**Hand-over after the visit to a feed and seed packer**

They stack filled bags by hand and are buying a palletizing robot. They need a bag palletizing fork gripper for it: it takes each bag from below off a roller conveyor and lays it on the pallet. We expect to sell 60 a year to packers like them.

- Bags: up to 50 kg, 340 to 450 mm wide, 120 to 170 mm high, up to 750 mm long. No end may overhang its support by more than 100 mm.
- Bags arrive up to 30 mm off line and must be laid square.
- Formats change several times a shift. The robot's program must reset the gripper within 2 s.
- Opening or closing may take 1 s.
- The robot accelerates at up to 0.3 g in any direction. The bag must not shift.
- Allow for a 200 N knock on the tip of any fork.
- A stop, or loss of air or power, must not drop the bag (ISO 10218-2).
- Robot flange: ISO 9409-1, six M10 on a 125 mm circle, 80 mm centring, 10 mm dowel. The wrist carries 130 kg; with 10 kg in reserve, the gripper may weigh 70 kg.
- Room: 750 mm below the flange with the forks in any position, and 1.4 m across with them open.
- Pick-up station: 50 mm rollers at 75 mm pitch, lying across the travel, with nothing between them for 120 mm below their tops.
- Supplies: air at 0.6 MPa, 24 V DC, 230 V three-phase at the robot cabinet.
- Product dust all day, blown off with air, no washing.
- Their own fitters do the repairs with hand tools. A bent fork must be changed in 15 minutes.
- Works cost: 12,000 dollars at most.

We are an ordinary machine builder. In house or nearby we can get castings, turning, welding, sheet work, extrusions, milling, moulded plastics, grinding, gear cutting, printing, plating and catalogue parts for automation.

---

**What the bag asks**

A 50 kg bag weighs 490 N, and 1.3 times that when the robot lifts at 0.3 g. If friction is 0.3, the bag's weight grips with 490 × 0.3 = 147 N, and a sideways start at 0.3 g asks the same 147 N. Nothing is left over, so it must be held down as well as carried.

**1. Two short rows of forks, not one long one**

One row would carry the whole bag with its middle 317 mm from the pivot: 490 N × 0.317 m = 155 N m at rest. To reach the far edge, its tips would also swing more than 300 mm below the bag, and the station leaves 120. Two opposed rows halve the load and the reach. Nine forks at the rollers' 75 mm pitch make a row 612 long, so a 750 bag overhangs 69 at each end. Each fork is 12 thick in a 25 gap, which leaves 6.5 a side.

**2. Rows that swing about pivots 271 above the bag's underside**

Sliding forks would need length behind the bag. Swinging ones fold away through 64°. The price is depth: the rounded tips pass √(232² + 279²) + 6 = 369 below the pivot, 98 below the bag.

**3. The width moves, and one belt moves both sides**

Hand-set stops fail the 2 s. Two motors cost twice as much, and a left-and-right screw needs covers against dust. The two runs of one T10 belt already move in opposite directions, so one carriage is clamped to each, and the cost aim is served by a single servo.
- Each carriage travels 28 in and 72 out. With the side plates closed, that sets 305 to 505 between them.
- The 200 W servo gives 0.64 × 30 × 0.9 = 17 N m at the pulley, 540 N at the belt. About 41 kg moves; at 2 m/s² that is 82 N plus friction.
- 200 mm/s is one pulley turn a second, 1800 rpm at the motor.
- Each carriage hangs from two size 15 rails on four blocks. The bag's overhang puts about 0.4 kN on an inner block.

**4. Air swings the rows, with a 63 bore**

For the 450 bag the pivot stands 317 from the middle and the half bag's centre 112, a lever of 205 mm. That asks 245 N × 0.205 = 50 N m at rest and 65 at 1.3 g. The press adds 20, and the forks' own weight about 2.

| Bore | Push at 0.6 MPa | Torque, 56 mm lever |
|---|---|---|
| 50 | 1178 N | 66 N m |
| 63 | 1870 N | 105 N m |

So 63 it is; at 0.55 MPa it still gives 96, and a pressure switch forbids lifting below that. Geared servos of this torque would add two costly axes. The near-level cylinder rocks on trunnions and pushes the top of one arm directly, without gears. Its push puts about 1.7 kN on the 6904 bearing beside that arm, whose static rating is about 3.7 kN.

**5. Both rows must let go together**

If one opens first, the bag rolls. Gears can't follow pivots that stand 488 to 688 apart. A crossed rod can: its crank points up on one shaft and down on the other. The rod slides through a spring-applied lock while the width changes. A blocked row loads it with 105 N m / 0.040 m = 2600 N; the lock holds 4000.

**6. Side plates square the bag, presses keep it still**

The side plates hang on the rows' shafts and swing from 20° out to 8° in, closing before the forks. At their stops they stand the bag's width apart. A 50 bore cylinder gives each 62 N m.

A 32 bore press under each carriage comes down on the bag. At full air it would take 482 N × 0.122 m = 59 N m from its row, leaving 46 where 65 is needed. A proportional regulator therefore sets about 0.2 MPa for a 50 kg bag.

**7. Forks that survive a knock**

200 N at the tip bends the shank with 200 × 0.2335 = 47 N m. At the lower screw hole 5.4 × 15 mm is left: 230 MPa. That is too close to the yield of 6061-T6, so the forks are 7075-T6. Steel would add about 6 kg over 18 forks and use up nearly all the mass allowance. Two M6 screws from behind hold each fork in a 1 mm deep slot, so one comes off without disturbing the rest.

**8. A stop must not drop the bag**

Pilot check valves sit directly in the swing cylinders' ports and shut when their tubes vent, also if a tube bursts. The valves for plates and presses block in their middle position. Servo brake and rod lock close by spring.

**9. Plate that locates itself**

At 60 sets a year, patterns and dies for so many different pieces don't pay. Most structure is 10, 12 or 15 mm aluminium plate, cut by laser and milled where it fits something. The frame bars, cheeks, trunnion brackets and hangers each have two dowels, one in a hole and one in a slot, so that small errors of spacing don't stop assembly.

**Making**

- Frame bars, cheeks, hangers, brackets, carriage and top plates: 6061-T6, laser, then milling and drilling; anodised.
- Forks and arms: cut oversize and milled all round; forks tumbled smooth for the bags.
- Cranks, trunnion flanges, belt blocks: milled from sawn blocks.
- Side and press plates: stainless 304 sheet, laser and brake.
- Pivot shafts: C45, ground and chromed. Arm hubs: C45, turned.
- Bought: cylinders, valves, rails, belt and pulleys, servo, reducer, rod lock, sealed bearings, bronze bushes.

**Assembly and service**

1. Build each side plate on its shaft; add arms and tie.
2. Fit blocks, guides and cylinders to the carriage plate, then close the cheeks over shaft and trunnion.
3. Clamp the belt blocks to the belt on the bench.
4. Build the frame under the top plate. Tighten the rear rail against its shoulder; leave the front one loose.
5. Fit and tension the belt, and slide the carriages on from the open end, tightening the front rail behind the moving carriage. Screw the belt blocks to them from below.
6. Add guide rods, press plates, fork combs, cranks and timing rod.
7. Lead six tubes and five wires to each carriage in a loose loop. Set the shut position at the cylinder's rod nut.

Bleed buttons and manual overrides release trapped air before work.

**Check against the brief**

| Target | Verdict |
|---|---|
| 50 kg at 1.3 g | met: 87 N m asked, 96 given at 0.55 MPa |
| 340–450 wide | met: 305–505 |
| 120–170 high | met: 68–197 under the press screws |
| Overhang 100 | met: 69 |
| Laid square, 30 off line | plates open about 120 a side at their lower edge and stand about 66 clear of a 170 high bag's top; to be tested |
| No shifting | to be tested with slippery bags |
| Reset in 2 s | 100 mm at 200 mm/s is 0.5 s plus ramps; to be tested |
| Open or close in 1 s | about 0.6 s for the forks and 0.3 s for the side plates, one after the other, estimated; to be tested |
| 200 N knock | met for a knock downward: 230 MPa in 7075-T6, which yields at about 500; sideways, the shank's twist at its screw holes is to be worked out, then tested |
| No drop on a stop | provided for; leakage to be tested |
| Robot flange | met: six M10 on 125, 80 spigot, 10 dowel |
| 70 kg | to be tested: specified at 55, but the pieces add up to about 63; weigh the first |
| 750 below flange | met: 677 with the tips lowest |
| 1.4 m open | met: 1.20 m |
| Rollers, 120 free | met: 98 used |
| Supplies | met: cylinders on 0.6 MPa, valves and switches on 24 V, servo on 230 V three-phase |
| Dust | seals and wipers fitted; life to be tested |
| Fork change, 15 min | two screws; to be tested |
| Repairs with hand tools | not shown for bushes and bearings, which are pressed in: list the pieces that hold them as spares, with them fitted |
| 12,000 dollars | not costed; one width servo, air drives and plate parts serve it; price the parts list before release |

Still open before release:
- The bag falls about 100 mm, and up to 98 + 170 = 268 beside a bag already laid, because the tips swing under it. The buyer must say whether his bags and stacks bear that; if not, shorter forks lessen only the 98; the 170 stays with any forks that open over the neighbouring bag, and would need another design.
- Under a 450 bag the tips stand 158 apart, so a soft bag sags there. Ask him for his softest to try; if it sags too far, each fork can grow by about 20 mm at most before the tips meet under a 340 bag; that deepens the fall and needs the inner stops moved outward. A bag that still sags too far can't be taken.
- The far row lags a few degrees in mid-swing. Should that roll a bag in trials, shorter cranks are needed; they load the rod and its lock more, so the lock's 4000 N must be checked again.
- The side plates can push back on the belt with about 2 × 62 / 0.19 = 650 N. The servo brake must hold 0.7 N m for that; confirm it with the supplier.

design.py (build123d, millimetres) builds the pieces and their assembly, and ends with product, the parts list, where each made piece names the folder of its shop programs. Its other words: bodies: what moves as one, the first standing still; joins: how the copies of a body hold; joints: a tree, each at 0 in the pose drawn; stops: copies that meet at the end of a range; loops: pins that close a linkage; couples: gears, screws, belts and cables; cables: drawn only; order: each copy with the way it comes from, and how far; show: about six seconds of the product at work; stands: false if it is held, hung or bolted down; mounted: what a wall, door or bench holds; part_of: the larger machine; carries: the load of its use; yearly: how many are made in a year; spec: the ratings, loads, sizes and flows of such a product; drives: what moves each axis; tools: tool points with their payload. Part 1 of 3:

FILE: design.py
"""Bag palletizing fork gripper: two rows of tines, two side plates and two presses on belt-coupled carriages."""
from math import acos, atan2, cos, degrees, dist, hypot, pi, radians, sin, tan

from build123d import *


# ---------------------------------------------------------------- pose
ROW_OPEN = (12, 9.1)  # near and far row, outward from level; the locked timing rod lets the far one lag
PLATE_OPEN = 11  # side plates, outward from plumb
ROW_SWING, PLATE_SWING = 64, (-8, 20)  # what the strokes of 70 and 30 give
TRAVEL_IN, TRAVEL_OUT = 28, 72  # of each carriage

# ---------------------------------------------------------------- threads and fits
PITCH = {4: 0.7, 5: 0.8, 6: 1, 8: 1.25, 10: 1.5, 12: 1.75}
CLEAR = {4: 4.5, 5: 5.5, 6: 6.6, 8: 9, 10: 11, 12: 13}
SINK = {4: (8, 5.5), 6: (11, 6.5), 8: (14, 8.5)}  # counterbores: across, deep
LEAD, PLAY, TIGHT, DOWEL = 0.5, 0.04, 0.02, 6  # lead-in chamfer; clearance off a shaft; undersize of a seat that grips; dowel pins
DOWEL_SLOT = (8, DOWEL + PLAY)  # length and width; it points at the hole or spigot that places the piece
THICK, THIN = 15, 10  # precision plate, within 0.1

# ---------------------------------------------------------------- frame
PIVOT_X, PIVOT_Z = 272, 327  # the rows' pivots
BAR_L, BAR_H, BAR_Y, BAR_Z = 892, 50, 180, PIVOT_Z + 155  # side bars: length, height, outer face, underside
BAR_EYE, BAR_EYE_X = 26, 422
DECK_L, DECK_W, DECK_T, DECK_R, DECK_Z = 770, 394, 8, 12, BAR_Z + BAR_H  # top plate
DECK_TOP = DECK_Z + DECK_T
BAR_MID, END_X = BAR_Y - THICK / 2, DECK_L / 2 - THICK / 2
SHOULDER = 2  # width and height of the rails' and blocks' reference edges
RAIL_Y = BAR_MID - SHOULDER
BAR_POCKET, BAR_POCKET_W, POCKET_R = (116, 26, 10), 31, 7  # in the bars' inner faces: length, height, depth; middle
DECK_WINDOWS = [((115, 275), (-150, -56)), ((115, 265), (56, 150)), ((-180, -115), (-150, -56))]  # from and to in x and y
END_L, END_H = 2 * (BAR_Y - THICK), 56  # end member, at the idler's end only
END_EYE, END_EYE_Y, END_SQUARE, END_HOLE = 38, 113, 46, 5.5
END_SCREW_H = 12  # above the side bar's underside
DECK_SCREW_X, DECK_DOWEL_X, DECK_END_Y = (-340, -204, -68, 68, 204, 340), 364, 55
DECK_SCREWS = [(x, s * BAR_MID) for s in (-1, 1) for x in DECK_SCREW_X] + [(-END_X, s * DECK_END_Y) for s in (-1, 1)]
BAR_POCKET_X = [(a + b) / 2 for a, b in zip(DECK_SCREW_X, DECK_SCREW_X[1:])]
DECK_DOWELS = [(a * DECK_DOWEL_X, b * BAR_MID) for a in (-1, 1) for b in (-1, 1)]

# wrist adapter: robot flange with six M10 on a 125 circle, 80 centring spigot and 10 dowel
FLANGE_D, FLANGE_PCD, SPIGOT_D, SPIGOT_H, ADAPTER_H = 150, 125, 80, 5, 95
WAIST_D, ADAPTER_BORE, FOOT_T, HEAD_T, FLANGE_DOWEL = 84, 72, 18, 15, 10
# each bar's dowels stand in a hole at the end member and a slot at the open end; the adapter's stands in a slot
DECK_DOWEL_HOLES, DECK_DOWEL_SLOTS = DECK_DOWELS[:2], DECK_DOWELS[2:] + [(FLANGE_PCD / 2, 0)]

# size 15 profile rails and their blocks
RAIL_L, RAIL_W, RAIL_PITCH = 624, 15, 60
RAIL_SCREW_X = [RAIL_PITCH * k for k in range(-5, 6)]
BLOCK_L, BLOCK_W, BLOCK_H, BLOCK_SQUARE, BLOCK_THREAD, BLOCK_U = 61.4, 34, 28, 26, 5, (66, 128)
BLOCK_SEAT = BLOCK_W + 1  # the blocks lie against its outer flank

# ---------------------------------------------------------------- carriage: u inward from the pivot, w up from it
CARRIAGE_U, CARRIAGE_Y = (27, 149), 239
CARRIAGE_TOP = BAR_Z - BLOCK_H + SHOULDER - PIVOT_Z
CARRIAGE_W = CARRIAGE_TOP - THICK
WAIST_U, WAIST_Y = 67, (-20, 110)  # the bay in the plate's outer edge
CARRIAGE_POCKETS, CARRIAGE_FLOOR = [((33, 143), (-127, -75)), ((73, 143), (71, 147))], 4  # from and to in u and y
CHEEK_Y = CARRIAGE_Y - THICK  # inner face
CHEEK_SCREW_U, CHEEK_DOWEL_U = (38, 90, 136), (64, 113)
TRUNNION_W, ROW_TRUNNION_U, PLATE_TRUNNION_U = 60, 119, 71
CHEEK = [(CARRIAGE_U[0], CARRIAGE_W, 0), (-22, 56, 8), (-24, -24, 22), (25, -24, 22), (28, 62, 12), (100, 62, 3),
         (103, 42, 14), (136, 42, 14), (CARRIAGE_U[1], CARRIAGE_W, 0)]
BEARING, BEARING_LIP = (20, 37, 9), 32  # 6904 in each cheek
BUSH_D, BRACKET_T, BRACKET_R, BRACKET_FOOT = 20, 12, 17, 27  # trunnion bushes 16 x 20 and their brackets
BRACKET_SCREW, BRACKET_DOWEL = (-1, 11), (-11, 21)

# ---------------------------------------------------------------- width drive: double-sided T10 belt on 20 teeth
PULLEY_X, PULLEY_TEETH, BELT_PITCH, BELT_W, BELT_WEB, BELT_TOOTH = 330, 20, 10, 25, 2, 2.5
PULLEY_R, BELT_Z = 30.9, BAR_Z + 4
DISC_D, DISC_T, DISC_RECESS, DISC_WASHER = 72, 6, 42, (8.4, 24, 2)
DRIVE_Z, DRIVE_H, DRIVE_SHAFT, REDUCER_PILOT, REDUCER_PCD, REDUCER_RATIO = BAR_Z - 3, 50, 16, 40, 52, 30
INPUT_Z, INPUT_X, SERVO_SIDE, SERVO_L, SERVO_PCD = 60, 55, 60, 120, 70  # 200 W servo, 60 frame
IDLER_Z, IDLER_H, IDLER_BEARING = BAR_Z + 2, 30, (15, 32, 9)  # two 6002
IDLER_SPACER = (15.2, 20, IDLER_H - 2 * IDLER_BEARING[2])  # between their inner rings
SLIDE_NECK, SLIDE_Z = (-28, -3), BAR_Z - THIN  # idler plate; its neck runs in the end member
SLIDE = [(-440, -52, 14), (-392, -52, 3), (-392, SLIDE_NECK[0], 2), (-305, SLIDE_NECK[0], 10), (-290, -15, 10), (-258, -15, 4), (-258, 15, 4), (-300, 15, 10),
         (-330, 24, 20), (-362, SLIDE_NECK[1], 10), (-440, SLIDE_NECK[1], 14)]
IDLER_POST_X, SLOT_L, POST_D, POST_THREAD = -280, 22, 20, 18
JACK_X, JACK_Y, JACK_H = (-447, -397), (-46, -4), 20  # jack block
JACK_SCREW_Y, JACK_BOLT, JACK_DOWEL = -34, (-422, -17), (-404, -11)
THRUST_T, THRUST_Y, THRUST_SCREW_Y, THRUST_SCREW_Z = 6, (-84, 10), -72, (BAR_Z + 11, BAR_Z + 39)
CLAMP_U, CLAMP_L, CLAMP_T, CLAMP_GROOVE = 87, 60, 10, 5.4  # belt clamps
CLAMP_GROOVE_L, CLAMP_GROOVE_H, BELT_CHANNEL, BELT_SQUEEZE = BELT_W + 6, BELT_TOOTH + 0.1, BELT_W + 1, 0.2
BELT_BLOCK_T, BELT_BLOCK_H, CLAMP_SCREW, BELT_FOOT = 16, 68, (20, 19.5), 10
BELT_MID = BELT_Z + BELT_W / 2 - PIVOT_Z - CARRIAGE_TOP  # above the carriage
BUFFER, STOP_HEAD, BELT_BLOCK_Y = (14, 22, 15), (18, 3), -PULLEY_R - BELT_BLOCK_T / 2  # sleeved posts under the top plate stop the belt blocks
STOP_H = BUFFER[2] + STOP_HEAD[1]
STOP_POSTS = [(s * (CLAMP_U - PIVOT_X + travel + side * (CLAMP_L + BUFFER[1]) / 2), s * BELT_BLOCK_Y) for s in (1, -1) for travel, side in ((TRAVEL_IN, 1), (-TRAVEL_OUT, -1))]

# ---------------------------------------------------------------- row
SHAFT_D, SHAFT_ENDS, NUT_PITCH, NUT_THREAD, RELIEF, FINE_DEPTH = 25, (-263, 291), 1.5, (22, 18), 3.5, 1.1
CENTRE_HOLE = (5, 6)  # in each end: across, deep
HUB_KEY, CRANK_KEY = (8, 7, 36), (6, 6, 25)  # DIN 6885 keys, form A and B: width, height, length
KEY_SEAT, KEY_PROUD, KEY_GRIP = {8: 4, 6: 3.5}, {8: 3.3, 6: 2.8}, 0.03  # by width: depth in shaft and hub; P9 seats
SPACER_D, SPACER_L, WASHER_T = 25, 7, 3
SPACER_Y = CHEEK_Y + BEARING[2]
ARM_Y = 185  # middle of the arms
ARM_IN = ARM_Y - THICK / 2
HUB_D, HUB_L, HUB_PCD, HUB_SCREWS, HUB_THREAD = 50, 22, 38, 6, 9.5
LEVER_PIN = (-36, 55)
TIE_U, TIE_T, TIE_SCREW_W = -10, 12, (-41, -91)
TIE = [(ARM_IN, -30, 0), (ARM_IN, -99, 0), (154, -99, 15), (124, -68, 15)]  # one half
TINE_COUNT, TINE_PITCH, TINE_T, TINE_BACK, TINE_BAR_U, TINE_BAR_W = 9, 75, 12, -9, 6, (-223, -171)
TINE_Y = [TINE_PITCH * (k - TINE_COUNT // 2) for k in range(TINE_COUNT)]
TINE_SCREW_W, ARM_HOLE_W, ARM_BACK = (-182, -212), (-137, -160), -19
TINE_TIP, TINE_SEAT = 238, -271  # shut at the narrowest setting, the tips stay 12 apart
TINE_SLOT, TINE_RELIEF = (0.1, 1), 5  # play and depth of the bar's slots for tines and arms; radius in the rebate
TINE = [(TINE_BACK, TINE_BAR_W[1], 2), (TINE_BACK, -288, 24), (TINE_TIP, -285, 6), (TINE_TIP, TINE_SEAT, 6), (TINE_BAR_U + THIN, TINE_SEAT, 10),
        (TINE_BAR_U + THIN, TINE_BAR_W[0] - TINE_RELIEF, 1), (TINE_BAR_U, TINE_BAR_W[0] - TINE_RELIEF, TINE_RELIEF), (TINE_BAR_U, TINE_BAR_W[1], 0)]
ARM_LEG = [(-22, -100, 0), (ARM_BACK, -125, 0), (ARM_BACK, TINE_BAR_W[0], 2), (TINE_BAR_U, TINE_BAR_W[0], 0), (TINE_BAR_U, -118, 6), (20, -108, 3), (20, -28, 30)]
LEVER = [(-9, 27, 10), (-31, 77, 14), (-58, 61, 14)]
DRIVE_ARM = [*ARM_LEG, (25, -8, 15), (24, 23, 18), *LEVER, (-27, 5, 40)]
PLAIN_ARM = [*ARM_LEG, (25, -8, 15), (24, 24, 8), (-28, 24, 8)]

# ---------------------------------------------------------------- side plate
HANGER_Y, HANGER_T, HANGER_BUSH = 101, 12, 30
HANGER_IN = HANGER_Y - HANGER_T / 2
SHEET_T, SHEET_R, SHEET_U = 2.5, 2.5, 55.5  # thickness, bend radius, back face
SHEET_Y, SHEET_TAB_Y, SHEET_W, SHEET_LIP = 249, 110, (-250, -154, -30), 22  # lower edge, wings, tab
PLATE_BAR_W, PLATE_BAR_SCREW_W, PLATE_BAR_DOWEL_W = (-130, -60), (-112, -78), (-123, -67)
PLATE_BAR_WINDOW = ((-53, 53), (-118, -72))
STUDS = [(y, w) for y in (-65, 65) for w in PLATE_BAR_SCREW_W]
PLATE_LEAD = 3.5  # degrees that a side plate can stand outside its row: the cross tie then meets the hangers' backs, before the lip can touch the tines
HANGER_BACK = [((TIE_U + TIE_T / 2) / cos(radians(PLATE_LEAD)) - w * tan(radians(PLATE_LEAD)), w, 6) for w in (-25, -122)]
HANGER_LEG = [(-22, -16, 12), *HANGER_BACK, (24, -135, 8), (SHEET_U, -135, 2), (SHEET_U, -24, 8), (22, 22, 18)]
PLATE_HANGER = [*HANGER_LEG, (-22, 22, 18)]
PLATE_LEVER = [*HANGER_LEG, *LEVER, (-24, 6, 30)]
COLLAR_D, COLLAR_L, COLLAR_SCREW = 40, 16, 8

# ---------------------------------------------------------------- press
PRESS_U, PRESS_STROKE, PRESS_SIDE, PRESS_SQUARE = 122, 130, 47, 32.5  # compact cylinder, bore 32; the plate comes down to 72 above the tines
PRESS_BODY = PRESS_STROKE + 44
PRESS_W = CARRIAGE_W - PRESS_BODY - 7  # the press plate's upper face
PRESS_L, PRESS_B, PRESS_H, PRESS_T, PRESS_HOLE, PRESS_CORNER = 350, 76, 16, 2, 8.4, 3
PRESS_OFFSET = 5  # the plate's middle lies inside its rods, clear of the side plate
GUIDE_Y, GUIDE_D, GUIDE_L, GUIDE_THREAD = 54, 12, 230, 16
SLEEVE_D, SLEEVE_L, SLEEVE_THREAD, SLEEVE_BORE, SLEEVE_FLATS, GUIDE_BUSH = 24, 120, 22, 14, 22, (18, 38)  # the bush's seat

# ---------------------------------------------------------------- cylinders (catalogue sizes of the short profile series, AirTAC SAU; DIN 71752 clevises G 16 x 32)
G3, G4, G8 = (16.662, 1.337), (13.157, 1.337), (9.728, 0.907)  # G3/8, G1/4 and G1/8 ports
# length: without the stroke; flange: across the trunnions; pin: their length
SWING = dict(bore=63, stroke=70, length=96, side=75, square=56, screw=8, port=G3, flange=77, pin=30)
FLAP = dict(bore=50, stroke=30, length=93, side=62, square=47, screw=6, port=G4, flange=65, pin=26)
PISTON_ROD, ROD_SHOULDER, ROD_NOSE, NOSE = 20, 25, (16, 1.5, 32), (38, 15)  # both bores: rod, its shoulder before the cap when in, its thread; the cap's spigot
CAP_L, FLUTE_B, FLUTE_H, CAP_THREAD = 30, 6.1, 4, 18
FLANGE_X, FLANGE_R, TRUNNION_L, TRUNNION_GAP = (-12, 16), 8, 13, 0.5  # trunnion flange: front and back face from the pins' axis
PIN_D, CLEVIS_L, CLEVIS_CLIP, COTTER_D = 16, 64, (12, 23, 1.3), 3
BRACKETS = [(ROW_TRUNNION_U, -ARM_Y + (SWING["flange"] + BRACKET_T) / 2 + TRUNNION_GAP),
            *[(PLATE_TRUNNION_U, -HANGER_Y + s * ((FLAP["flange"] + BRACKET_T) / 2 + TRUNNION_GAP)) for s in (-1, 1)]]

# ---------------------------------------------------------------- timing rod
CRANK_R, CRANK_ANGLE = 60, (127, 127 - ROW_SWING + 180)  # near and far crank, from +x with the rows shut: both rows reach both ends together
CRANK_T, CRANK_BOSS, CRANK_EYE = 25, 40, 36
PINCH_Y, PINCH_LUG, PINCH_THREAD, SLIT = -17.5, (16, -24, 4), 16, 2  # the slit boss and its M8 screw
CRANK_Y, PIN_HEAD, PIN_SINK, PIN_SOCKET = SPACER_Y + SPACER_L + CRANK_T, (24, 3), (25, 3), 8
ROD_D, ROD_L, ROD_THREAD, ROD_START, EYE_B, EYE_L, END_PLAY = 16, 790, 28, 31, 16, 50, 0.2
EYE_BORE, EYE_BALL, EYE_SPACER = 12, 18, (12.5, 18, 14)
ROD_Y = CRANK_Y + EYE_SPACER[2] + EYE_B / 2

# ---------------------------------------------------------------- on the top plate
MANIFOLD, MANIFOLD_SIZE, MANIFOLD_SCREWS = (0, 140), (100, 90, 40), (84, 76)
BOX, BOX_SIZE, BOX_SCREWS = (-190, 20), (120, 80, 50), (134, 56)
REGULATOR, REGULATOR_SCREWS, UNIT_FOOT = (-345, 66), 80, 9
BAG_SENSOR, HOME_SWITCH, BAG_SENSOR_L, HOME_SWITCH_L = (0, -120), (PIVOT_X - CLAMP_U + TRAVEL_OUT, 39), 60, 40
DECK_CLIP, CARRIAGE_CLIPS, CLIP_TURNS, CLIP_H, CLIP_BORE = (285, 142), ((40, 126), (42, -36)), (-65, 80), 30, 32
LOOM_D, PAIR_D, TIE_D = 28, 14, 3  # inside the ties round a carriage's loom and round the tubes under a swing cylinder; their strap


# ================================================================ ways of drawing
def outline(corners):
    """A polygon of (x, y, corner radius)."""
    with BuildSketch() as sketch:
        Polygon(*[c[:2] for c in corners], align=None)
        for x, y, radius in corners:
            if radius:
                fillet(sketch.vertices().sort_by_distance((x, y, 0))[0], radius)
    return sketch.sketch


def window(x, y):
    """A rounded opening between two x and two y."""
    return outline([(x[0], y[0], POCKET_R), (x[1], y[0], POCKET_R), (x[1], y[1], POCKET_R), (x[0], y[1], POCKET_R)])


def dowel_slots(points, angle=0):
    """Slots about these points, at that angle from +x."""
    with BuildSketch() as sketch:
        with Locations(*points):
            SlotOverall(*DOWEL_SLOT, rotation=angle)
    return sketch.sketch


def wrapped(circles):
    """The outline of a cord round these circles (x, y, radius), given counter-clockwise."""
    normals = [degrees(atan2(b[1] - a[1], b[0] - a[0]) - acos((a[2] - b[2]) / dist(a[:2], b[:2]))) for a, b in zip(circles, circles[1:] + circles[:1])]
    with BuildSketch() as sketch:
        with BuildLine():
            arcs = [CenterArc(c[:2], c[2], start, (end - start) % 360) for c, start, end in zip(circles, normals[-1:] + normals, normals)]
            for a, b in zip(arcs, arcs[1:] + arcs[:1]):
                Line(a @ 1, b @ 0)
        make_face()
    return sketch.sketch


def half_section(points):
    """(radius, height) points, to be revolved about z."""
    with BuildSketch(Plane.XZ) as sketch:
        Polygon(*points, align=None)
    return sketch.sketch


def aim(point, way):
    """A place at point whose z axis points that way."""
    return Plane(point, z_dir=way).location


def ring(pcd, count, start=0):
    return [(pcd / 2 * cos(radians(start + 360 * k / count)), pcd / 2 * sin(radians(start + 360 * k / count))) for k in range(count)]


def grid(dx, dy, at=(0, 0)):
    return [(at[0] + a * dx / 2, at[1] + b * dy / 2) for a in (-1, 1) for b in (-1, 1)]


def level(points, z):
    return [(x, y, z) for x, y in points]


UP, DOWN = (Align.CENTER, Align.CENTER, Align.MIN), (Align.CENTER, Align.CENTER, Align.MAX)
PX, MX, PY, MY, PZ, MZ = (1, 0, 0), (-1, 0, 0), (0, 1, 0), (0, -1, 0), (0, 0, 1), (0, 0, -1)


def drilled(points, face, d, depth):
    """Holes that start at these points of a face that looks that way."""
    with Locations(*[aim(p, face) for p in points]):
        Cylinder(d / 2, depth, align=DOWN, mode=Mode.SUBTRACT)


def tapped(points, face, size, depth):
    """Blind threads, with the tap drill three pitches deeper."""
    drilled(points, face, size, depth)
    drilled(points, face, {4: 3.3, 5: 4.2, 6: 5, 8: 6.8, 10: 8.5, 12: 10.2}[size], depth + 3 * PITCH[size])


def seat(point, face, d, depth):
    """A reamed or bored seat with its lead-in."""
    drilled([point], face, d, depth)
    with Locations(aim(point, face)):
        Cone(d / 2, d / 2 + LEAD, LEAD, align=DOWN, mode=Mode.SUBTRACT)


def keyway(angle, bore, width, height):
    """Through a hub that stands on z = 0, at that angle from +x."""
    with Locations(Rot(0, 0, angle)):
        Box(bore / 2 + KEY_PROUD[width], width, height, align=(Align.MIN, Align.CENTER, Align.MIN), mode=Mode.SUBTRACT)


def boss(points, face, d, height):
    with Locations(*[aim(p, face) for p in points]):
        Cylinder(d / 2, height, align=UP)


def hexagon(point, face, flats, height, mode=Mode.ADD):
    extrude(Plane(point, z_dir=face) * Face(Wire.make_polygon(ring(flats / cos(pi / 6), 6))), height, mode=mode)


def block(x, y, z, mode=Mode.ADD):
    """A box between two x, two y and two z."""
    with Locations((sum(x) / 2, sum(y) / 2, sum(z) / 2)):
        Box(abs(x[1] - x[0]), abs(y[1] - y[0]), abs(z[1] - z[0]), mode=mode)


def turned_by(point, angle):
    """Where a point (u, w) of a row or side plate lies when that has swung outward by angle."""
    a = radians(angle)
    return point[0] * cos(a) + point[1] * sin(a), point[1] * cos(a) - point[0] * sin(a)


# ================================================================ frame
def make_top_plate():
    with BuildPart() as plate:
        with BuildSketch():
            RectangleRounded(DECK_L, DECK_W, DECK_R)
        extrude(amount=DECK_T)
        for x, y in DECK_WINDOWS:
            extrude(window(x, y), DECK_T, mode=Mode.SUBTRACT)
        seat((0, 0, DECK_T), PZ, SPIGOT_D, DECK_T)
        seat((PULLEY_X, 0, DECK_T), PZ, REDUCER_PILOT, DECK_T)
        extrude(dowel_slots(DECK_DOWEL_SLOTS), DECK_T, mode=Mode.SUBTRACT)
        for points, d in [
            (DECK_SCREWS + STOP_POSTS + [(IDLER_POST_X, 0)], CLEAR[8]),
            (DECK_DOWEL_HOLES, DOWEL),
            (ring(FLANGE_PCD, 6, 30), CLEAR[10]),
            ([(PULLEY_X + x, y) for x, y in ring(REDUCER_PCD, 4, 45)], CLEAR[5]),
            ([(s * DECK_CLIP[0], DECK_CLIP[1]) for s in (-1, 1)], CLEAR[6]),
            (UNIT_SCREWS, 5), ([HOME_SWITCH], 12), ([BAG_SENSOR], 18),  # tapped M5, M12 x 1 and M18 x 1
        ]:
            drilled(level(points, DECK_T), PZ, d, DECK_T)
    return plate.part


DATUM_POCKET_X = BAR_POCKET_X[:3]


def frame_bar(end, pockets, shoulder):
    """Its inner face lies on z = 0. end: the way along x in which the end member lies."""
    length, height, depth = BAR_POCKET
    with BuildPart() as bar:
        block((-BAR_L / 2, BAR_L / 2), (0, BAR_H), (0, THICK))
        if shoulder:
            block((-BAR_L / 2, BAR_L / 2), (-SHOULDER, 0), (THICK - SHOULDER, THICK))
        for x in pockets:
            extrude(window((x - length / 2, x + length / 2), (BAR_POCKET_W - height / 2, BAR_POCKET_W + height / 2)), depth, mode=Mode.SUBTRACT)
        drilled([(s * BAR_EYE_X, BAR_H / 2, THICK) for s in (-1, 1)], PZ, BAR_EYE, THICK)
        drilled([(end * END_X, END_SCREW_H, THICK)], PZ, CLEAR[6], THICK)
        drilled([(end * END_X, END_SCREW_H, THICK)], PZ, *SINK[6])
        tapped([(x, BAR_H, THICK / 2) for x in DECK_SCREW_X], PY, 8, 18)
        drilled([(s * DECK_DOWEL_X, BAR_H, THICK / 2) for s in (-1, 1)], PY, DOWEL - TIGHT, 14)
        tapped([(x, 0, THICK / 2 - SHOULDER) for x in RAIL_SCREW_X], MY, 4, 12)
    return bar.part


def make_side_bar():
    """Its rail floats in the screw holes until the carriages have drawn it parallel."""
    return frame_bar(-1, BAR_POCKET_X, False)


def make_datum_bar():
    """The master rail lies against its shoulder."""
    return frame_bar(1, DATUM_POCKET_X, True)


def make_end_member():
    low = DECK_Z - END_H
    with BuildPart() as member:
        block((-END_L / 2, END_L / 2), (0, END_H), (0, THICK))
        block((-SLIDE_NECK[1] - 0.4, -SLIDE_NECK[0] + 0.4), (0, BAR_Z - low), (0, THICK), Mode.SUBTRACT)  # guides the idler plate
        for y in (-END_EYE_Y, END_EYE_Y):
            drilled([(y, END_H / 2, THICK)], PZ, END_EYE, THICK)
            drilled(level(grid(END_SQUARE, END_SQUARE, (y, END_H / 2)), THICK), PZ, END_HOLE, THICK)
        drilled([(-THRUST_SCREW_Y, z - low, THICK) for z in THRUST_SCREW_Z], PZ, 6, THICK)  # tapped M6
        tapped([(s * DECK_END_Y, END_H, THICK / 2) for s in (-1, 1)], PY, 8, 18)
        for face in (PX, MX):
            tapped([(face[0] * END_L / 2, BAR_Z - low + END_SCREW_H, THICK / 2)], face, 6, 14)
    return member.part


PILOT_R = (SPIGOT_D - PLAY) / 2
ADAPTER = [(ADAPTER_BORE / 2, -SPIGOT_H), (PILOT_R - 1, -SPIGOT_H), (PILOT_R, 1 - SPIGOT_H), (PILOT_R, 0), (FLANGE_D / 2 - 1, 0), (FLANGE_D / 2, 1),
           (FLANGE_D / 2, FOOT_T), (WAIST_D / 2, FOOT_T), (WAIST_D / 2, ADAPTER_H - HEAD_T), (FLANGE_D / 2, ADAPTER_H - HEAD_T),
           (FLANGE_D / 2, ADAPTER_H - 1), (FLANGE_D / 2 - 1, ADAPTER_H), (PILOT_R, ADAPTER_H), (PILOT_R, ADAPTER_H + SPIGOT_H - 1),
           (PILOT_R - 1, ADAPTER_H + SPIGOT_H), (ADAPTER_BORE / 2, ADAPTER_H + SPIGOT_H)]


def make_wrist_adapter():
    with BuildPart() as adapter:
        revolve(half_section(ADAPTER), Axis.Z)
        drilled(level(ring(FLANGE_PCD, 6, 30), 0), MZ, 10, FOOT_T)  # tapped M10
        drilled([(FLANGE_PCD / 2, 0, 0)], MZ, DOWEL - TIGHT, FOOT_T)
        drilled(level(ring(FLANGE_PCD, 6), ADAPTER_H), PZ, CLEAR[10], HEAD_T)
        drilled([(0, FLANGE_PCD / 2, ADAPTER_H)], PZ, FLANGE_DOWEL - TIGHT, HEAD_T)
    return adapter.part


STOP = [(4, 0), (STOP_HEAD[0] / 2 - LEAD, 0), (STOP_HEAD[0] / 2, LEAD), (STOP_HEAD[0] / 2, STOP_HEAD[1]), (BUFFER[0] / 2, STOP_HEAD[1]),
        (BUFFER[0] / 2, STOP_H - LEAD), (BUFFER[0] / 2 - LEAD, STOP_H), (4, STOP_H)]  # tapped M8


def make_stop_post():
    with BuildPart() as post:
        revolve(half_section(STOP), Axis.Z)
    return post.part


# ================================================================ width drive
def make_idler_post():
    with BuildPart() as post:
        revolve(half_section(rod_section(POST_D, BAR_H)), Axis.Z)
        tapped([(0, 0, BAR_H)], PZ, 8, POST_THREAD)
        tapped([(0, 0, 0)], MZ, 8, POST_THREAD)
    return post.part


def make_idler_plate():
    with BuildPart() as plate:
        extrude(outline(SLIDE), THIN)
        with BuildSketch():
            with Locations((IDLER_POST_X, 0)):
                SlotOverall(SLOT_L, CLEAR[8])
        extrude(amount=THIN, mode=Mode.SUBTRACT)
        seat((-PULLEY_X, 0, THIN), PZ, IDLER_BEARING[0], THIN)
        drilled([(*JACK_BOLT, THIN)], PZ, CLEAR[12], THIN)
        drilled([(*JACK_DOWEL, THIN)], PZ, DOWEL - TIGHT, THIN)
    return plate.part


def make_jack_block():
    with BuildPart() as jack:
        block(JACK_X, JACK_Y, (0, JACK_H))
        drilled([(*JACK_BOLT, JACK_H)], PZ, CLEAR[12], JACK_H)
        drilled([(*JACK_DOWEL, JACK_H)], PZ, DOWEL, JACK_H)
        drilled([(JACK_X[0], JACK_SCREW_Y, JACK_H / 2)], MX, 12, JACK_X[1] - JACK_X[0])  # tapped M12
        drilled([(JACK_X[1], JACK_SCREW_Y, JACK_H / 2)], PX, CLEAR[12], 26)
    return jack.part


def make_thrust_plate():
    low, high = BAR_Z + 1, DECK_Z
    with BuildPart() as plate:
        extrude(outline([(-THRUST_Y[1], low, 3), (-THRUST_Y[0], low, 3), (-THRUST_Y[0], high, 3), (-THRUST_Y[1], high, 3)]), THRUST_T)
        drilled([(-THRUST_SCREW_Y, z, THRUST_T) for z in THRUST_SCREW_Z], PZ, CLEAR[6], THRUST_T)
    return plate.part


AXLE_R, AXLE_COLLAR, AXLE_SEAT, AXLE_THREAD = IDLER_BEARING[0] / 2, 10, IDLER_Z - BAR_Z, 24
CIRCLIP, CIRCLIP_GROOVE = (14.3, 1), 1.1  # DIN 471 15
AXLE_TOP = AXLE_SEAT + IDLER_H
AXLE = [(0, 1 - THIN), (AXLE_R - PLAY / 2 - LEAD, 1 - THIN), (AXLE_R - PLAY / 2, 1 + LEAD - THIN), (AXLE_R - PLAY / 2, 0), (AXLE_COLLAR, 0), (AXLE_COLLAR, AXLE_SEAT),
        (AXLE_R, AXLE_SEAT), (AXLE_R, AXLE_TOP), (CIRCLIP[0] / 2, AXLE_TOP), (CIRCLIP[0] / 2, AXLE_TOP + CIRCLIP_GROOVE), (AXLE_R, AXLE_TOP + CIRCLIP_GROOVE),
        (AXLE_R, AXLE_TOP + 3.5), (AXLE_R - LEAD, AXLE_TOP + 4), (0, AXLE_TOP + 4)]


def make_idler_axle():
    with BuildPart() as axle:
        revolve(half_section(AXLE), Axis.Z)
        tapped([(0, 0, 1 - THIN)], MZ, 8, AXLE_THREAD)
    return axle.part


DISC = [(CLEAR[8] / 2, 0), (DISC_D / 2 - LEAD, 0), (DISC_D / 2, LEAD), (DISC_D / 2, DISC_T - 1), (DISC_D / 2 - 1, DISC_T), (DISC_RECESS / 2, DISC_T),
        (DISC_RECESS / 2, DISC_T - 2), (CLEAR[8] / 2, DISC_T - 2)]


def make_pulley_disc():
    with BuildPart() as disc:
        revolve(half_section(DISC), Axis.Z)
    return disc.part


BELT_CHANNEL_H = BELT_WEB + BELT_TOOTH - BELT_SQUEEZE


def make_belt_block():
    with BuildPart() as body:
        block((-CLAMP_L / 2, CLAMP_L / 2), (0, BELT_BLOCK_H), (0, BELT_BLOCK_T))
        block((-CLAMP_L / 2, CLAMP_L / 2), (BELT_MID - BELT_CHANNEL / 2, BELT_MID + BELT_CHANNEL / 2), (BELT_BLOCK_T - BELT_CHANNEL_H, BELT_BLOCK_T), Mode.SUBTRACT)
        drilled(level(grid(2 * CLAMP_SCREW[0], 2 * CLAMP_SCREW[1], (0, BELT_MID)), BELT_BLOCK_T), PZ, CLEAR[5], BELT_BLOCK_T)
        tapped([(s * BELT_FOOT, 0, BELT_BLOCK_T / 2) for s in (-1, 1)], MY, 6, 12)
    return body.part


CLAMP_GROOVE_X, CLAMP_H = [BELT_PITCH * (k - 2.5) for k in range(6)], 2 * (BELT_BLOCK_H - BELT_MID)


def make_belt_clamp():
    with BuildPart() as clamp:
        block((-CLAMP_L / 2, CLAMP_L / 2), (-CLAMP_H / 2, CLAMP_H / 2), (0, CLAMP_T))
        with BuildSketch(Plane.XY.offset(CLAMP_T)):
            with Locations(*[(x, 0) for x in CLAMP_GROOVE_X]):
                SlotOverall(CLAMP_GROOVE_L, CLAMP_GROOVE, rotation=90)
        extrude(amount=-CLAMP_GROOVE_H, mode=Mode.SUBTRACT)
        drilled(level(grid(2 * CLAMP_SCREW[0], 2 * CLAMP_SCREW[1]), CLAMP_T), PZ, 5, CLAMP_T)  # tapped M5
    return clamp.part


# ================================================================ carriage
BLOCK_SCREWS = [p for u in BLOCK_U for s in (-1, 1) for p in grid(BLOCK_SQUARE, BLOCK_SQUARE, (u, s * RAIL_Y))]
CHEEK_SCREWS = [(u, s * (CHEEK_Y + THICK / 2)) for s in (-1, 1) for u in CHEEK_SCREW_U]
CHEEK_DOWELS = [(u, s * (CHEEK_Y + THICK / 2)) for s in (-1, 1) for u in CHEEK_DOWEL_U]
BRACKET_SCREWS, BRACKET_DOWELS = [[(u + a, y) for u, y in BRACKETS for a in pair] for pair in (BRACKET_SCREW, BRACKET_DOWEL)]
CARRIAGE_DOWEL_HOLES, CARRIAGE_DOWEL_SLOTS = [(CHEEK_DOWELS + BRACKET_DOWELS)[k::2] for k in (0, 1)]  # one of each for every cheek and bracket
BLOCK_SEAT_Y = RAIL_Y + (BLOCK_W - BLOCK_SEAT) / 2
PRESS_SCREWS = grid(PRESS_SQUARE, PRESS_SQUARE, (PRESS_U, 0))
BELT_SCREWS = [(CLAMP_U + s * BELT_FOOT, BELT_BLOCK_Y) for s in (-1, 1)]
GUIDES = [(PRESS_U, s * GUIDE_Y) for s in (-1, 1)]
UNIT_SCREWS = grid(*MANIFOLD_SCREWS, MANIFOLD) + grid(*BOX_SCREWS, BOX) + [(REGULATOR[0], REGULATOR[1] + s * REGULATOR_SCREWS / 2) for s in (-1, 1)]


def make_carriage_plate():
    outer, inner = CARRIAGE_U
    bay = [(outer, WAIST_Y[1], 4), (WAIST_U, WAIST_Y[1], 10), (WAIST_U, WAIST_Y[0], 10), (outer, WAIST_Y[0], 4)]
    with BuildPart() as plate:
        extrude(outline([(inner, -CARRIAGE_Y, 0), (inner, CARRIAGE_Y, 0), (outer, CARRIAGE_Y, 0), *bay, (outer, -CARRIAGE_Y, 0)]), THICK)
        for y in (-BLOCK_SEAT_Y, BLOCK_SEAT_Y):
            block(CARRIAGE_U, (y - BLOCK_SEAT / 2, y + BLOCK_SEAT / 2), (THICK - SHOULDER, THICK), Mode.SUBTRACT)
        for u, y in CARRIAGE_POCKETS:
            extrude(Plane.XY.offset(CARRIAGE_FLOOR) * window(u, y), THICK, mode=Mode.SUBTRACT)
        extrude(dowel_slots(CARRIAGE_DOWEL_SLOTS), THICK, mode=Mode.SUBTRACT)
        for points, d in [
            (BLOCK_SCREWS, CLEAR[4]), (CHEEK_SCREWS, CLEAR[8]), (CARRIAGE_DOWEL_HOLES, DOWEL), (GUIDES, SLEEVE_THREAD),  # guides tapped M22 x 1.5
            (BRACKET_SCREWS + PRESS_SCREWS + BELT_SCREWS + list(CARRIAGE_CLIPS), CLEAR[6]),
        ]:
            drilled(level(points, THICK), PZ, d, THICK)
        drilled(level(BLOCK_SCREWS, 0), MZ, *SINK[4])
    return plate.part


def cheek(inside):
    """inside: the way that the face with the bearing seat looks."""
    z = THICK if inside == PZ else 0
    with BuildPart() as plate:
        extrude(outline(CHEEK), THICK)
        seat((0, 0, z), inside, BEARING[1] - TIGHT, BEARING[2])
        drilled([(0, 0, z)], inside, BEARING_LIP, THICK)
        seat((ROW_TRUNNION_U, TRUNNION_W, z), inside, BUSH_D, THICK)
        tapped([(u, CARRIAGE_W, THICK / 2) for u in CHEEK_SCREW_U], PY, 8, 18)
        drilled([(u, CARRIAGE_W, THICK / 2) for u in CHEEK_DOWEL_U], PY, DOWEL - TIGHT, 12)
    return plate.part


def make_drive_cheek():
    return cheek(MZ)


def make_plain_cheek():
    return cheek(PZ)


BRACKET_H = CARRIAGE_W - TRUNNION_W


def make_trunnion_bracket():
    with BuildPart() as bracket:
        extrude(outline([(-BRACKET_R, BRACKET_H, 0), (-BRACKET_R, -BRACKET_R, 14), (BRACKET_R, -BRACKET_R, 14), (BRACKET_FOOT, BRACKET_H / 2, 14), (BRACKET_FOOT, BRACKET_H, 0)]), BRACKET_T)
        seat((0, 0, BRACKET_T), PZ, BUSH_D, BRACKET_T)
        tapped([(u, BRACKET_H, BRACKET_T / 2) for u in BRACKET_SCREW], PY, 6, 17)
        drilled([(u, BRACKET_H, BRACKET_T / 2) for u in BRACKET_DOWEL], PY, DOWEL - TIGHT, 12)
    return bracket.part


FLANGE_T = FLANGE_X[1] - FLANGE_X[0]


def trunnion_flange(c):
    """The cylinder's cap lies on z = 0, centred by its spigot; the pins' axis is y."""
    screws = level(grid(c["square"], c["square"]), FLANGE_T)
    with BuildPart() as flange:
        with BuildSketch():
            RectangleRounded(c["side"], c["flange"], FLANGE_R)
        extrude(amount=FLANGE_T)
        seat((0, 0, 0), MZ, NOSE[0], FLANGE_T)
        for face in (PY, MY):
            seat((0, face[1] * c["flange"] / 2, FLANGE_X[1]), face, PIN_D - TIGHT, c["flange"] / 2)
        drilled(screws, PZ, CLEAR[c["screw"]], FLANGE_T)
        drilled(screws, PZ, *SINK[c["screw"]])
    return flange.part


def make_swing_trunnion():
    return trunnion_flange(SWING)


def make_plate_trunnion():
    return trunnion_flange(FLAP)


# ================================================================ row
def shaft_end(s):
    """From the middle out to the end s: shoulder, journal, relief and M20 x 1.5 thread."""
    r, end = BEARING[0] / 2, abs(SHAFT_ENDS[s > 0])
    thread = end - NUT_THREAD[s > 0]
    points = [((SHAFT_D - PLAY) / 2, CHEEK_Y - LEAD), ((SHAFT_D - PLAY) / 2 - LEAD, CHEEK_Y), (r, CHEEK_Y), (r, thread - RELIEF), (r - FINE_DEPTH, thread - RELIEF),
              (r - FINE_DEPTH, thread), (r, thread), (r, end - 1.2), (r - 1.2, end), (0, end)]
    return [(radius, s * z) for radius, z in points]


HUB_KEY_Y = ARM_IN + (THICK - HUB_L) / 2  # the key runs through hub and arm
KEYWAYS = [*[(s * HUB_KEY_Y, HUB_KEY[2], HUB_KEY[0], SHAFT_D / 2) for s in (-1, 1)],
           (CRANK_Y - CRANK_T / 2, CRANK_KEY[2] + CRANK_KEY[0], CRANK_KEY[0], BEARING[0] / 2)]  # middle, length, width, radius


def make_pivot_shaft():
    """The nuts take 80 N m: 170 MPa on the shoulders."""
    with BuildPart() as shaft:
        revolve(half_section(shaft_end(-1)[::-1] + shaft_end(1)), Axis.Z)
        for z, face in zip(SHAFT_ENDS, (MZ, PZ)):
            drilled([(0, 0, z)], face, *CENTRE_HOLE)
        for z, length, width, radius in KEYWAYS:
            with BuildSketch(Plane((radius - KEY_SEAT[width], 0, z), x_dir=PZ, z_dir=PX)):
                SlotOverall(length, width - KEY_GRIP)
            extrude(amount=width, mode=Mode.SUBTRACT)
    return shaft.part


def tube_section(bore, d, length, edge=0.3):
    return [(bore / 2, 0), (d / 2 - edge, 0), (d / 2, edge), (d / 2, length - edge), (d / 2 - edge, length), (bore / 2, length)]


SPACER = tube_section(BEARING[0] + 0.2, SPACER_D, SPACER_L)


def make_bearing_spacer():
    with BuildPart() as spacer:
        revolve(half_section(SPACER), Axis.Z)
    return spacer.part


HUB = tube_section(SHAFT_D, HUB_D, HUB_L, 1)


def make_arm_hub():
    with BuildPart() as hub:
        revolve(half_section(HUB), Axis.Z)
        seat((0, 0, HUB_L), PZ, SHAFT_D, HUB_L)
        keyway(0, SHAFT_D, HUB_KEY[0], HUB_L)
        drilled(level(ring(HUB_PCD, HUB_SCREWS, 90), HUB_L), PZ, CLEAR[5], HUB_L)
        drilled([(HUB_D / 2, 0, HUB_L / 2)], PX, 5, HUB_D / 2)  # tapped M5, over the key
    return hub.part


def arm(corners, inside, lever):
    """inside: the way that the face with the hub looks."""
    z = THICK if inside == PZ else 0
    with BuildPart() as plate:
        extrude(outline(corners), THICK)
        seat((0, 0, z), inside, SHAFT_D, THICK)
        keyway(90, SHAFT_D, HUB_KEY[0], THICK)
        if lever:
            seat((*LEVER_PIN, z), inside, BUSH_D, THICK)
        tapped(level(ring(HUB_PCD, HUB_SCREWS), z), inside, 5, HUB_THREAD)
        drilled([(TIE_U, w, THICK) for w in TIE_SCREW_W], PZ, CLEAR[6], THICK)
        drilled([(TINE_BAR_U, w, THICK / 2) for w in TINE_SCREW_W + ARM_HOLE_W], PX, CLEAR[6], TINE_BAR_U - ARM_BACK)
    return plate.part


def make_drive_arm():
    return arm(DRIVE_ARM, MZ, True)


def make_plain_arm():
    return arm(PLAIN_ARM, PZ, False)


def make_cross_tie():
    with BuildPart() as tie:
        extrude(outline([*[(-y, w, r) for y, w, r in TIE], *TIE[::-1]]), TIE_T)
        for face in (PX, MX):
            tapped([(face[0] * ARM_IN, w, TIE_T / 2) for w in TIE_SCREW_W], face, 6, 17)
    return tie.part


TINE_BAR_L = 2 * TINE_Y[-1] + TINE_T
TINE_BAR_SLOTS = [(TINE_Y, TINE_T + TINE_SLOT[0]), ((-ARM_Y, ARM_Y), THICK + TINE_SLOT[0])]  # places, width


def make_tine_bar():
    with BuildPart() as bar:
        block((-TINE_BAR_L / 2, TINE_BAR_L / 2), TINE_BAR_W, (0, THIN))
        for places, width in TINE_BAR_SLOTS:
            for y in places:
                block((y - width / 2, y + width / 2), TINE_BAR_W, (THIN - TINE_SLOT[1], THIN), Mode.SUBTRACT)
        drilled([(y, w, THIN) for y in [*TINE_Y, -ARM_Y, ARM_Y] for w in TINE_SCREW_W], PZ, 6, THIN)  # tapped M6
    return bar.part


def make_tine():
    with BuildPart() as tine:
        extrude(outline(TINE), TINE_T)
        drilled([(TINE_BACK, w, TINE_T / 2) for w in TINE_SCREW_W], MX, CLEAR[6], TINE_BAR_U - TINE_BACK)
    return tine.part


# ================================================================ side plate
PLATE_BAR_U = SHEET_U - HANGER_T / 2
HANGER_DOWEL_SLOT, HANGER_DOWEL_HOLE = [(PLATE_BAR_U, w) for w in PLATE_BAR_DOWEL_W]  # the hole is the one nearer the pivot


def hanger(corners, lever):
    with BuildPart() as plate:
        extrude(outline(corners), HANGER_T)
        seat((0, 0, HANGER_T), PZ, HANGER_BUSH, HANGER_T)
        if lever:
            seat((*LEVER_PIN, HANGER_T), PZ, BUSH_D, HANGER_T)
        drilled([(PLATE_BAR_U, w, HANGER_T) for w in PLATE_BAR_SCREW_W], PZ, CLEAR[6], HANGER_T)
        drilled([(*HANGER_DOWEL_HOLE, HANGER_T)], PZ, DOWEL, HANGER_T)
        extrude(dowel_slots([HANGER_DOWEL_SLOT], 90), HANGER_T, mode=Mode.SUBTRACT)
    return plate.part


def make_plate_lever():
    return hanger(PLATE_LEVER, True)


def make_plate_hanger():
    return hanger(PLATE_HANGER, False)


def make_plate_bar():
    with BuildPart() as bar:
        block((-HANGER_IN, HANGER_IN), PLATE_BAR_W, (0, HANGER_T))
        extrude(window(*PLATE_BAR_WINDOW), HANGER_T, mode=Mode.SUBTRACT)
        drilled(level(STUDS, HANGER_T), PZ, CLEAR[6], HANGER_T)
        for face in (PX, MX):
            tapped([(face[0] * HANGER_IN, w, HANGER_T / 2) for w in PLATE_BAR_SCREW_W], face, 6, 15)
            drilled([(face[0] * HANGER_IN, w, HANGER_T / 2) for w in PLATE_BAR_DOWEL_W], face, DOWEL - TIGHT, 12)
    return bar.part


SHEET_CORNER, SHEET_THROAT = 6, 25


def sheet_outline(edge, corner):
    """The side plate down to that lower edge."""
    half = [(SHEET_Y, edge, corner), (SHEET_Y, SHEET_W[1], SHEET_CORNER), (SHEET_TAB_Y, SHEET_W[1], SHEET_THROAT), (SHEET_TAB_Y, SHEET_W[2], SHEET_CORNER)]
    return outline([*half, *[(-y, w, r) for y, w, r in half[::-1]]])


def make_side_plate():
    """The face toward the bag lies on z = 0; the lip is folded away from it."""
    low = SHEET_W[0]
    flat = low + SHEET_R + SHEET_T
    with BuildPart() as plate:
        extrude(sheet_outline(flat, 0), SHEET_T)
        with BuildSketch(Plane.YZ):
            with Locations((flat, SHEET_R + SHEET_T)):
                Circle(SHEET_R + SHEET_T)
                Circle(SHEET_R, mode=Mode.SUBTRACT)
                Rectangle(SHEET_LIP, SHEET_LIP, align=Align.MAX, mode=Mode.INTERSECT)
        extrude(amount=SHEET_Y, both=True)
        with BuildSketch(Plane.XZ.offset(-low)):
            add(outline([(-SHEET_Y, SHEET_R + SHEET_T, 0), (SHEET_Y, SHEET_R + SHEET_T, 0), (SHEET_Y, SHEET_LIP, SHEET_CORNER), (-SHEET_Y, SHEET_LIP, SHEET_CORNER)]))
        extrude(amount=-SHEET_T)
        drilled(level(STUDS, SHEET_T), PZ, 6, SHEET_T)
    return plate.part


# ================================================================ press
def make_press_plate():
    with BuildPart() as plate:
        with BuildSketch(Plane.YZ):
            add(outline([(-PRESS_B / 2, PRESS_H, 0), (-PRESS_B / 2, 0, 2 * PRESS_T), (PRESS_B / 2, 0, 2 * PRESS_T), (PRESS_B / 2, PRESS_H, 0), (PRESS_B / 2 - PRESS_T, PRESS_H, 0),
                         (PRESS_B / 2 - PRESS_T, PRESS_T, PRESS_T), (PRESS_T - PRESS_B / 2, PRESS_T, PRESS_T), (PRESS_T - PRESS_B / 2, PRESS_H, 0)]))
        extrude(amount=PRESS_L / 2, both=True)
        fillet(plate.edges().filter_by(Axis.Y).group_by(Axis.Z)[-1], PRESS_CORNER)
        drilled([(0, PRESS_OFFSET, 0)], MZ, PRESS_HOLE, PRESS_T)
        drilled([(s * GUIDE_Y, PRESS_OFFSET, 0) for s in (-1, 1)], MZ, CLEAR[6], PRESS_T)
    return plate.part


SLEEVE_TOP, SLEEVE_RELIEF = SLEEVE_L + THICK - 1, 3

SLEEVE = [(GUIDE_BUSH[0] / 2 + LEAD, 0), (SLEEVE_D / 2 - LEAD, 0), (SLEEVE_D / 2, LEAD), (SLEEVE_D / 2, SLEEVE_L), (SLEEVE_THREAD / 2 - FINE_DEPTH, SLEEVE_L),
          (SLEEVE_THREAD / 2 - FINE_DEPTH, SLEEVE_L + SLEEVE_RELIEF), (SLEEVE_THREAD / 2, SLEEVE_L + SLEEVE_RELIEF), (SLEEVE_THREAD / 2, SLEEVE_TOP - 1.2), (SLEEVE_THREAD / 2 - 1.2, SLEEVE_TOP),
          (SLEEVE_BORE / 2, SLEEVE_TOP), (SLEEVE_BORE / 2, GUIDE_BUSH[1]), (GUIDE_BUSH[0] / 2, GUIDE_BUSH[1]), (GUIDE_BUSH[0] / 2, LEAD)]
FLATS_Z = (SLEEVE_L - 22, SLEEVE_L - 10)


def make_guide_sleeve():
    with BuildPart() as sleeve:
        revolve(half_section(SLEEVE), Axis.Z)
        for s in (-1, 1):
            block((-SLEEVE_D, SLEEVE_D), (s * SLEEVE_FLATS / 2, s * SLEEVE_D), FLATS_Z, Mode.SUBTRACT)  # spanner flats
    return sleeve.part


def rod_section(d, length):
    return [(0, 0), (d / 2 - LEAD, 0), (d / 2, LEAD), (d / 2, length - LEAD), (d / 2 - LEAD, length), (0, length)]


def make_guide_rod():
    with BuildPart() as rod:
        revolve(half_section(rod_section(GUIDE_D, GUIDE_L)), Axis.Z)
        tapped([(0, 0, 0)], MZ, 6, GUIDE_THREAD)
    return rod.part


# ================================================================ timing rod
CRANK_PINS = [ring(2 * CRANK_R, 1, angle - 90)[0] for angle in CRANK_ANGLE]  # from the key, which points up with the rows shut
PINCH_FACES = [MX if pin[0] > 0 else PX for pin in CRANK_PINS]  # the screw's head lies away from the eye


def crank_outline(k):
    x, y, radius = PINCH_LUG
    eye, hub = (*CRANK_PINS[k], CRANK_EYE / 2), (0, 0, CRANK_BOSS / 2)
    return wrapped([(-x, y, radius), (x, y, radius), *((eye, hub) if PINCH_FACES[k] == MX else (hub, eye))])


def crank(k, bore):
    """Keyed, and clamped on its journal: the pinch screw alone carries 100 N m."""
    pin, face = CRANK_PINS[k], PINCH_FACES[k]
    mouth = (face[0] * CRANK_BOSS / 2, PINCH_Y, CRANK_T / 2)
    with BuildPart() as lever:
        extrude(crank_outline(k), CRANK_T)
        seat((0, 0, CRANK_T), PZ, BEARING[0], CRANK_T)
        keyway(0, BEARING[0], CRANK_KEY[0], CRANK_T)
        drilled([(*pin, CRANK_T)], PZ, *PIN_SINK)
        seat((*pin, CRANK_T - PIN_SINK[1]), PZ, bore, CRANK_T)
        drilled([mouth], face, *SINK[8])
        drilled([mouth], face, CLEAR[8], CRANK_BOSS / 2)
        tapped([(0, *mouth[1:])], face, 8, PINCH_THREAD)
        block((-SLIT / 2, SLIT / 2), (-CRANK_BOSS, 0), (0, CRANK_T), Mode.SUBTRACT)
    return lever.part


def make_near_crank():
    return crank(0, BUSH_D)


def make_far_crank():
    return crank(1, EYE_BORE)


CRANK_BUSH_L, M12_ROOT, PIN_RELIEF, SOCKET_DEPTH = CRANK_T - PIN_SINK[1], 4.7, 2.7, (5, 7)  # the socket and its drilled core
LOCK_PIN = (PIN_D - PLAY, CRANK_BUSH_L + END_PLAY, 12.5)  # diameter, journal, M12 thread: it turns in the near crank's bush
EYE_PIN = (EYE_BORE, CRANK_BUSH_L + EYE_SPACER[2] + EYE_B - PIN_RELIEF - 0.5, 20)  # it clamps the rod end's ball to the far crank


def pin_section(d, journal, thread):
    r, end = d / 2, journal + thread
    return [(0, -PIN_HEAD[1]), (PIN_HEAD[0] / 2 - LEAD, -PIN_HEAD[1]), (PIN_HEAD[0] / 2, LEAD - PIN_HEAD[1]), (PIN_HEAD[0] / 2, 0), (r, 0), (r, journal - 0.3), (r - 0.3, journal),
            (M12_ROOT, journal), (M12_ROOT, journal + PIN_RELIEF), (6, journal + PIN_RELIEF), (6, end - 6 + M12_ROOT), (M12_ROOT, end), (0, end)]


def crank_pin(size):
    with BuildPart() as pin:
        revolve(half_section(pin_section(*size)), Axis.Z)
        hexagon((0, 0, -PIN_HEAD[1]), PZ, PIN_SOCKET, SOCKET_DEPTH[0], Mode.SUBTRACT)
        drilled([(0, 0, -PIN_HEAD[1])], MZ, PIN_SOCKET, SOCKET_DEPTH[1])
    return pin.part


def make_lock_pin():
    return crank_pin(LOCK_PIN)


def make_eye_pin():
    return crank_pin(EYE_PIN)


TIMING_ROD = [(0, 0), (M12_ROOT, 0), (6, 6 - M12_ROOT), (6, ROD_THREAD), (M12_ROOT, ROD_THREAD), (M12_ROOT, ROD_THREAD + RELIEF), (ROD_D / 2 - LEAD, ROD_THREAD + RELIEF),
              (ROD_D / 2, ROD_THREAD + RELIEF + LEAD), *rod_section(ROD_D, ROD_L)[3:]]


def make_timing_rod():
    with BuildPart() as rod:
        revolve(half_section(TIMING_ROD), Axis.Z)
    return rod.part


# ================================================================ standard parts
CAP = {4: (7, 3), 5: (8.5, 4), 6: (10, 5), 8: (13, 6), 10: (16, 8)}  # head, key
HEX = {6: (10, 4), 8: (13, 5.3), 10: (16, 6.4), 12: (18, 7.5)}  # across flats, head


def shank(d, length):
    return [(0, -length), (d / 2 - d / 10, -length), (d / 2, d / 10 - length), (d / 2, 0)]


def make_cap_screw(d, length):
    head, key = CAP[d]
    with BuildPart() as screw:
        revolve(half_section([*shank(d, length), (head / 2, 0), (head / 2, 0.9 * d), (head / 2 - d / 10, d), (0, d)]), Axis.Z)
        hexagon((0, 0, d), MZ, key, 0.55 * d, Mode.SUBTRACT)
    return screw.part


def make_button_screw(d, length):
    head, high = 1.75 * d, 0.55 * d
    with BuildPart() as screw:
        revolve(half_section([*shank(d, length), (head / 2, 0), (head / 2, high / 5), (0.4 * head, 0.65 * high), (0.25 * head, high), (0, high)]), Axis.Z)
        hexagon((0, 0, high), MZ, d / 2 + 1, 0.6 * high, Mode.SUBTRACT)
    return screw.part


def make_hex_bolt(d, length):
    with BuildPart() as bolt:
        revolve(half_section([*shank(d, length), (0, 0)]), Axis.Z)
        hexagon((0, 0, 0), PZ, *HEX[d])
    return bolt.part


def make_set_screw(d, length):
    with BuildPart() as screw:
        revolve(half_section([*shank(d, length), (0, 0)]), Axis.Z)
        hexagon((0, 0, 0), MZ, d / 2, d / 2, Mode.SUBTRACT)
    return screw.part


def make_nut(d, flats, height, collar=0):
    with BuildPart() as nut:
        hexagon((0, 0, 0), PZ, flats, height)
        edge = 0.06 * flats
        revolve(half_section([(d / 2, 0), (flats / 2, 0), (0.6 * flats, edge), (0.6 * flats, height - edge), (flats / 2, height), (d / 2, height)]), Axis.Z, mode=Mode.INTERSECT)
        if collar:
            revolve(half_section([(d / 2, height), (0.47 * flats, height), (0.4 * flats, height + collar), (d / 2, height + collar)]), Axis.Z)
    return nut.part


def make_ring(bore, d, height):
    """Washers, sleeves and the rings of ball bearings."""
    with BuildPart() as part:
        Cylinder(d / 2, height, align=UP)
        Hole(bore / 2)
    return part.part


def make_bush(bore, d, length):
    """Bronze, oversize (s7) for a reamed seat, and faced to its plate's thickness."""
    with BuildPart() as bush:
        Cylinder(d / 2 + TIGHT, length, align=UP)
        for z, face in ((0, MZ), (length, PZ)):
            seat((0, 0, z), face, bore, length)
    return bush.part


def make_pin(d, length):
    """Dowels; and clinch studs, without their flush heads"""
    with BuildPart() as pin:
        revolve(half_section(rod_section(d, length)), Axis.Z)
    return pin.part


def make_key(width, height, length, round_ends=True):
    with BuildPart() as key:
        with BuildSketch():
            (SlotOverall if round_ends else Rectangle)(length, width)
        extrude(amount=height)
    return key.part


def make_cotter():
    """A spring cotter: its straight leg runs along x through the pin, and the other snaps round it."""
    wrap = 40
    with BuildPart() as cotter:
        with BuildLine() as wire:
            hump = CenterArc((0, 0), (PIN_D + COTTER_D) / 2, 90 + wrap, -2 * wrap)
            JernArc(hump @ 0, -(hump % 0), 6, -70)  # lead-in
            neck = JernArc(hump @ 1, hump % 1, 6, 2 * wrap)
            rise = PolarLine(neck @ 1, 8, wrap)
            eye = JernArc(rise @ 1, rise % 1, (rise @ 1).Y / (1 + cos(radians(wrap))), -180 - wrap)
            leg = Line(eye @ 1, (-18, 0))
        with BuildSketch(Plane(leg @ 1, z_dir=PX)):
            Circle(COTTER_D / 2)
        sweep(path=wire.line)
    return cotter.part


def make_clip(groove, d, thickness):
    """An open retaining ring; its mouth looks toward +x."""
    with BuildPart() as clip:
        Cylinder(d / 2, thickness, align=UP)
        Hole(groove / 2)
        block((0, d), (-0.42 * groove, 0.42 * groove), (0, thickness), Mode.SUBTRACT)
    return clip.part


def make_guide_bush():
    with BuildPart() as bush:
        Cylinder(GUIDE_BUSH[0] / 2 + TIGHT, GUIDE_BUSH[1] - 1, align=UP)
        Cylinder(12.5, 3, align=DOWN)
        Hole((GUIDE_D + PLAY) / 2)
    return bush.part


def make_collar():
    with BuildPart() as collar:
        Cylinder(COLLAR_D / 2, COLLAR_L, align=UP)
        Hole(SHAFT_D / 2)
        drilled([(COLLAR_D / 2, 0, COLLAR_L / 2)], PX, COLLAR_SCREW, COLLAR_D / 2)
    return collar.part


RAIL = [(7.5, 0), (7.5, 4), (5.5, 6.5), (5.5, 8.5), (7.5, 11), (7.5, 13.5), (6, 15)]  # half of the section, from its seat


def rail_section(grow):
    with BuildSketch(Plane.YZ) as sketch:
        Polygon(*[(y + grow, z + grow * (z > 14)) for y, z in RAIL], *[(-y - grow, z + grow * (z > 14)) for y, z in RAIL[::-1]], align=None)
    return sketch.sketch


def make_rail():
    with BuildPart() as rail:
        extrude(rail_section(0), RAIL_L / 2, both=True)
        holes = [(x, 0, RAIL_W) for x in RAIL_SCREW_X]
        drilled(holes, PZ, CLEAR[4], RAIL_W)
        drilled(holes, PZ, 7.5, 5.3)
    return rail.part
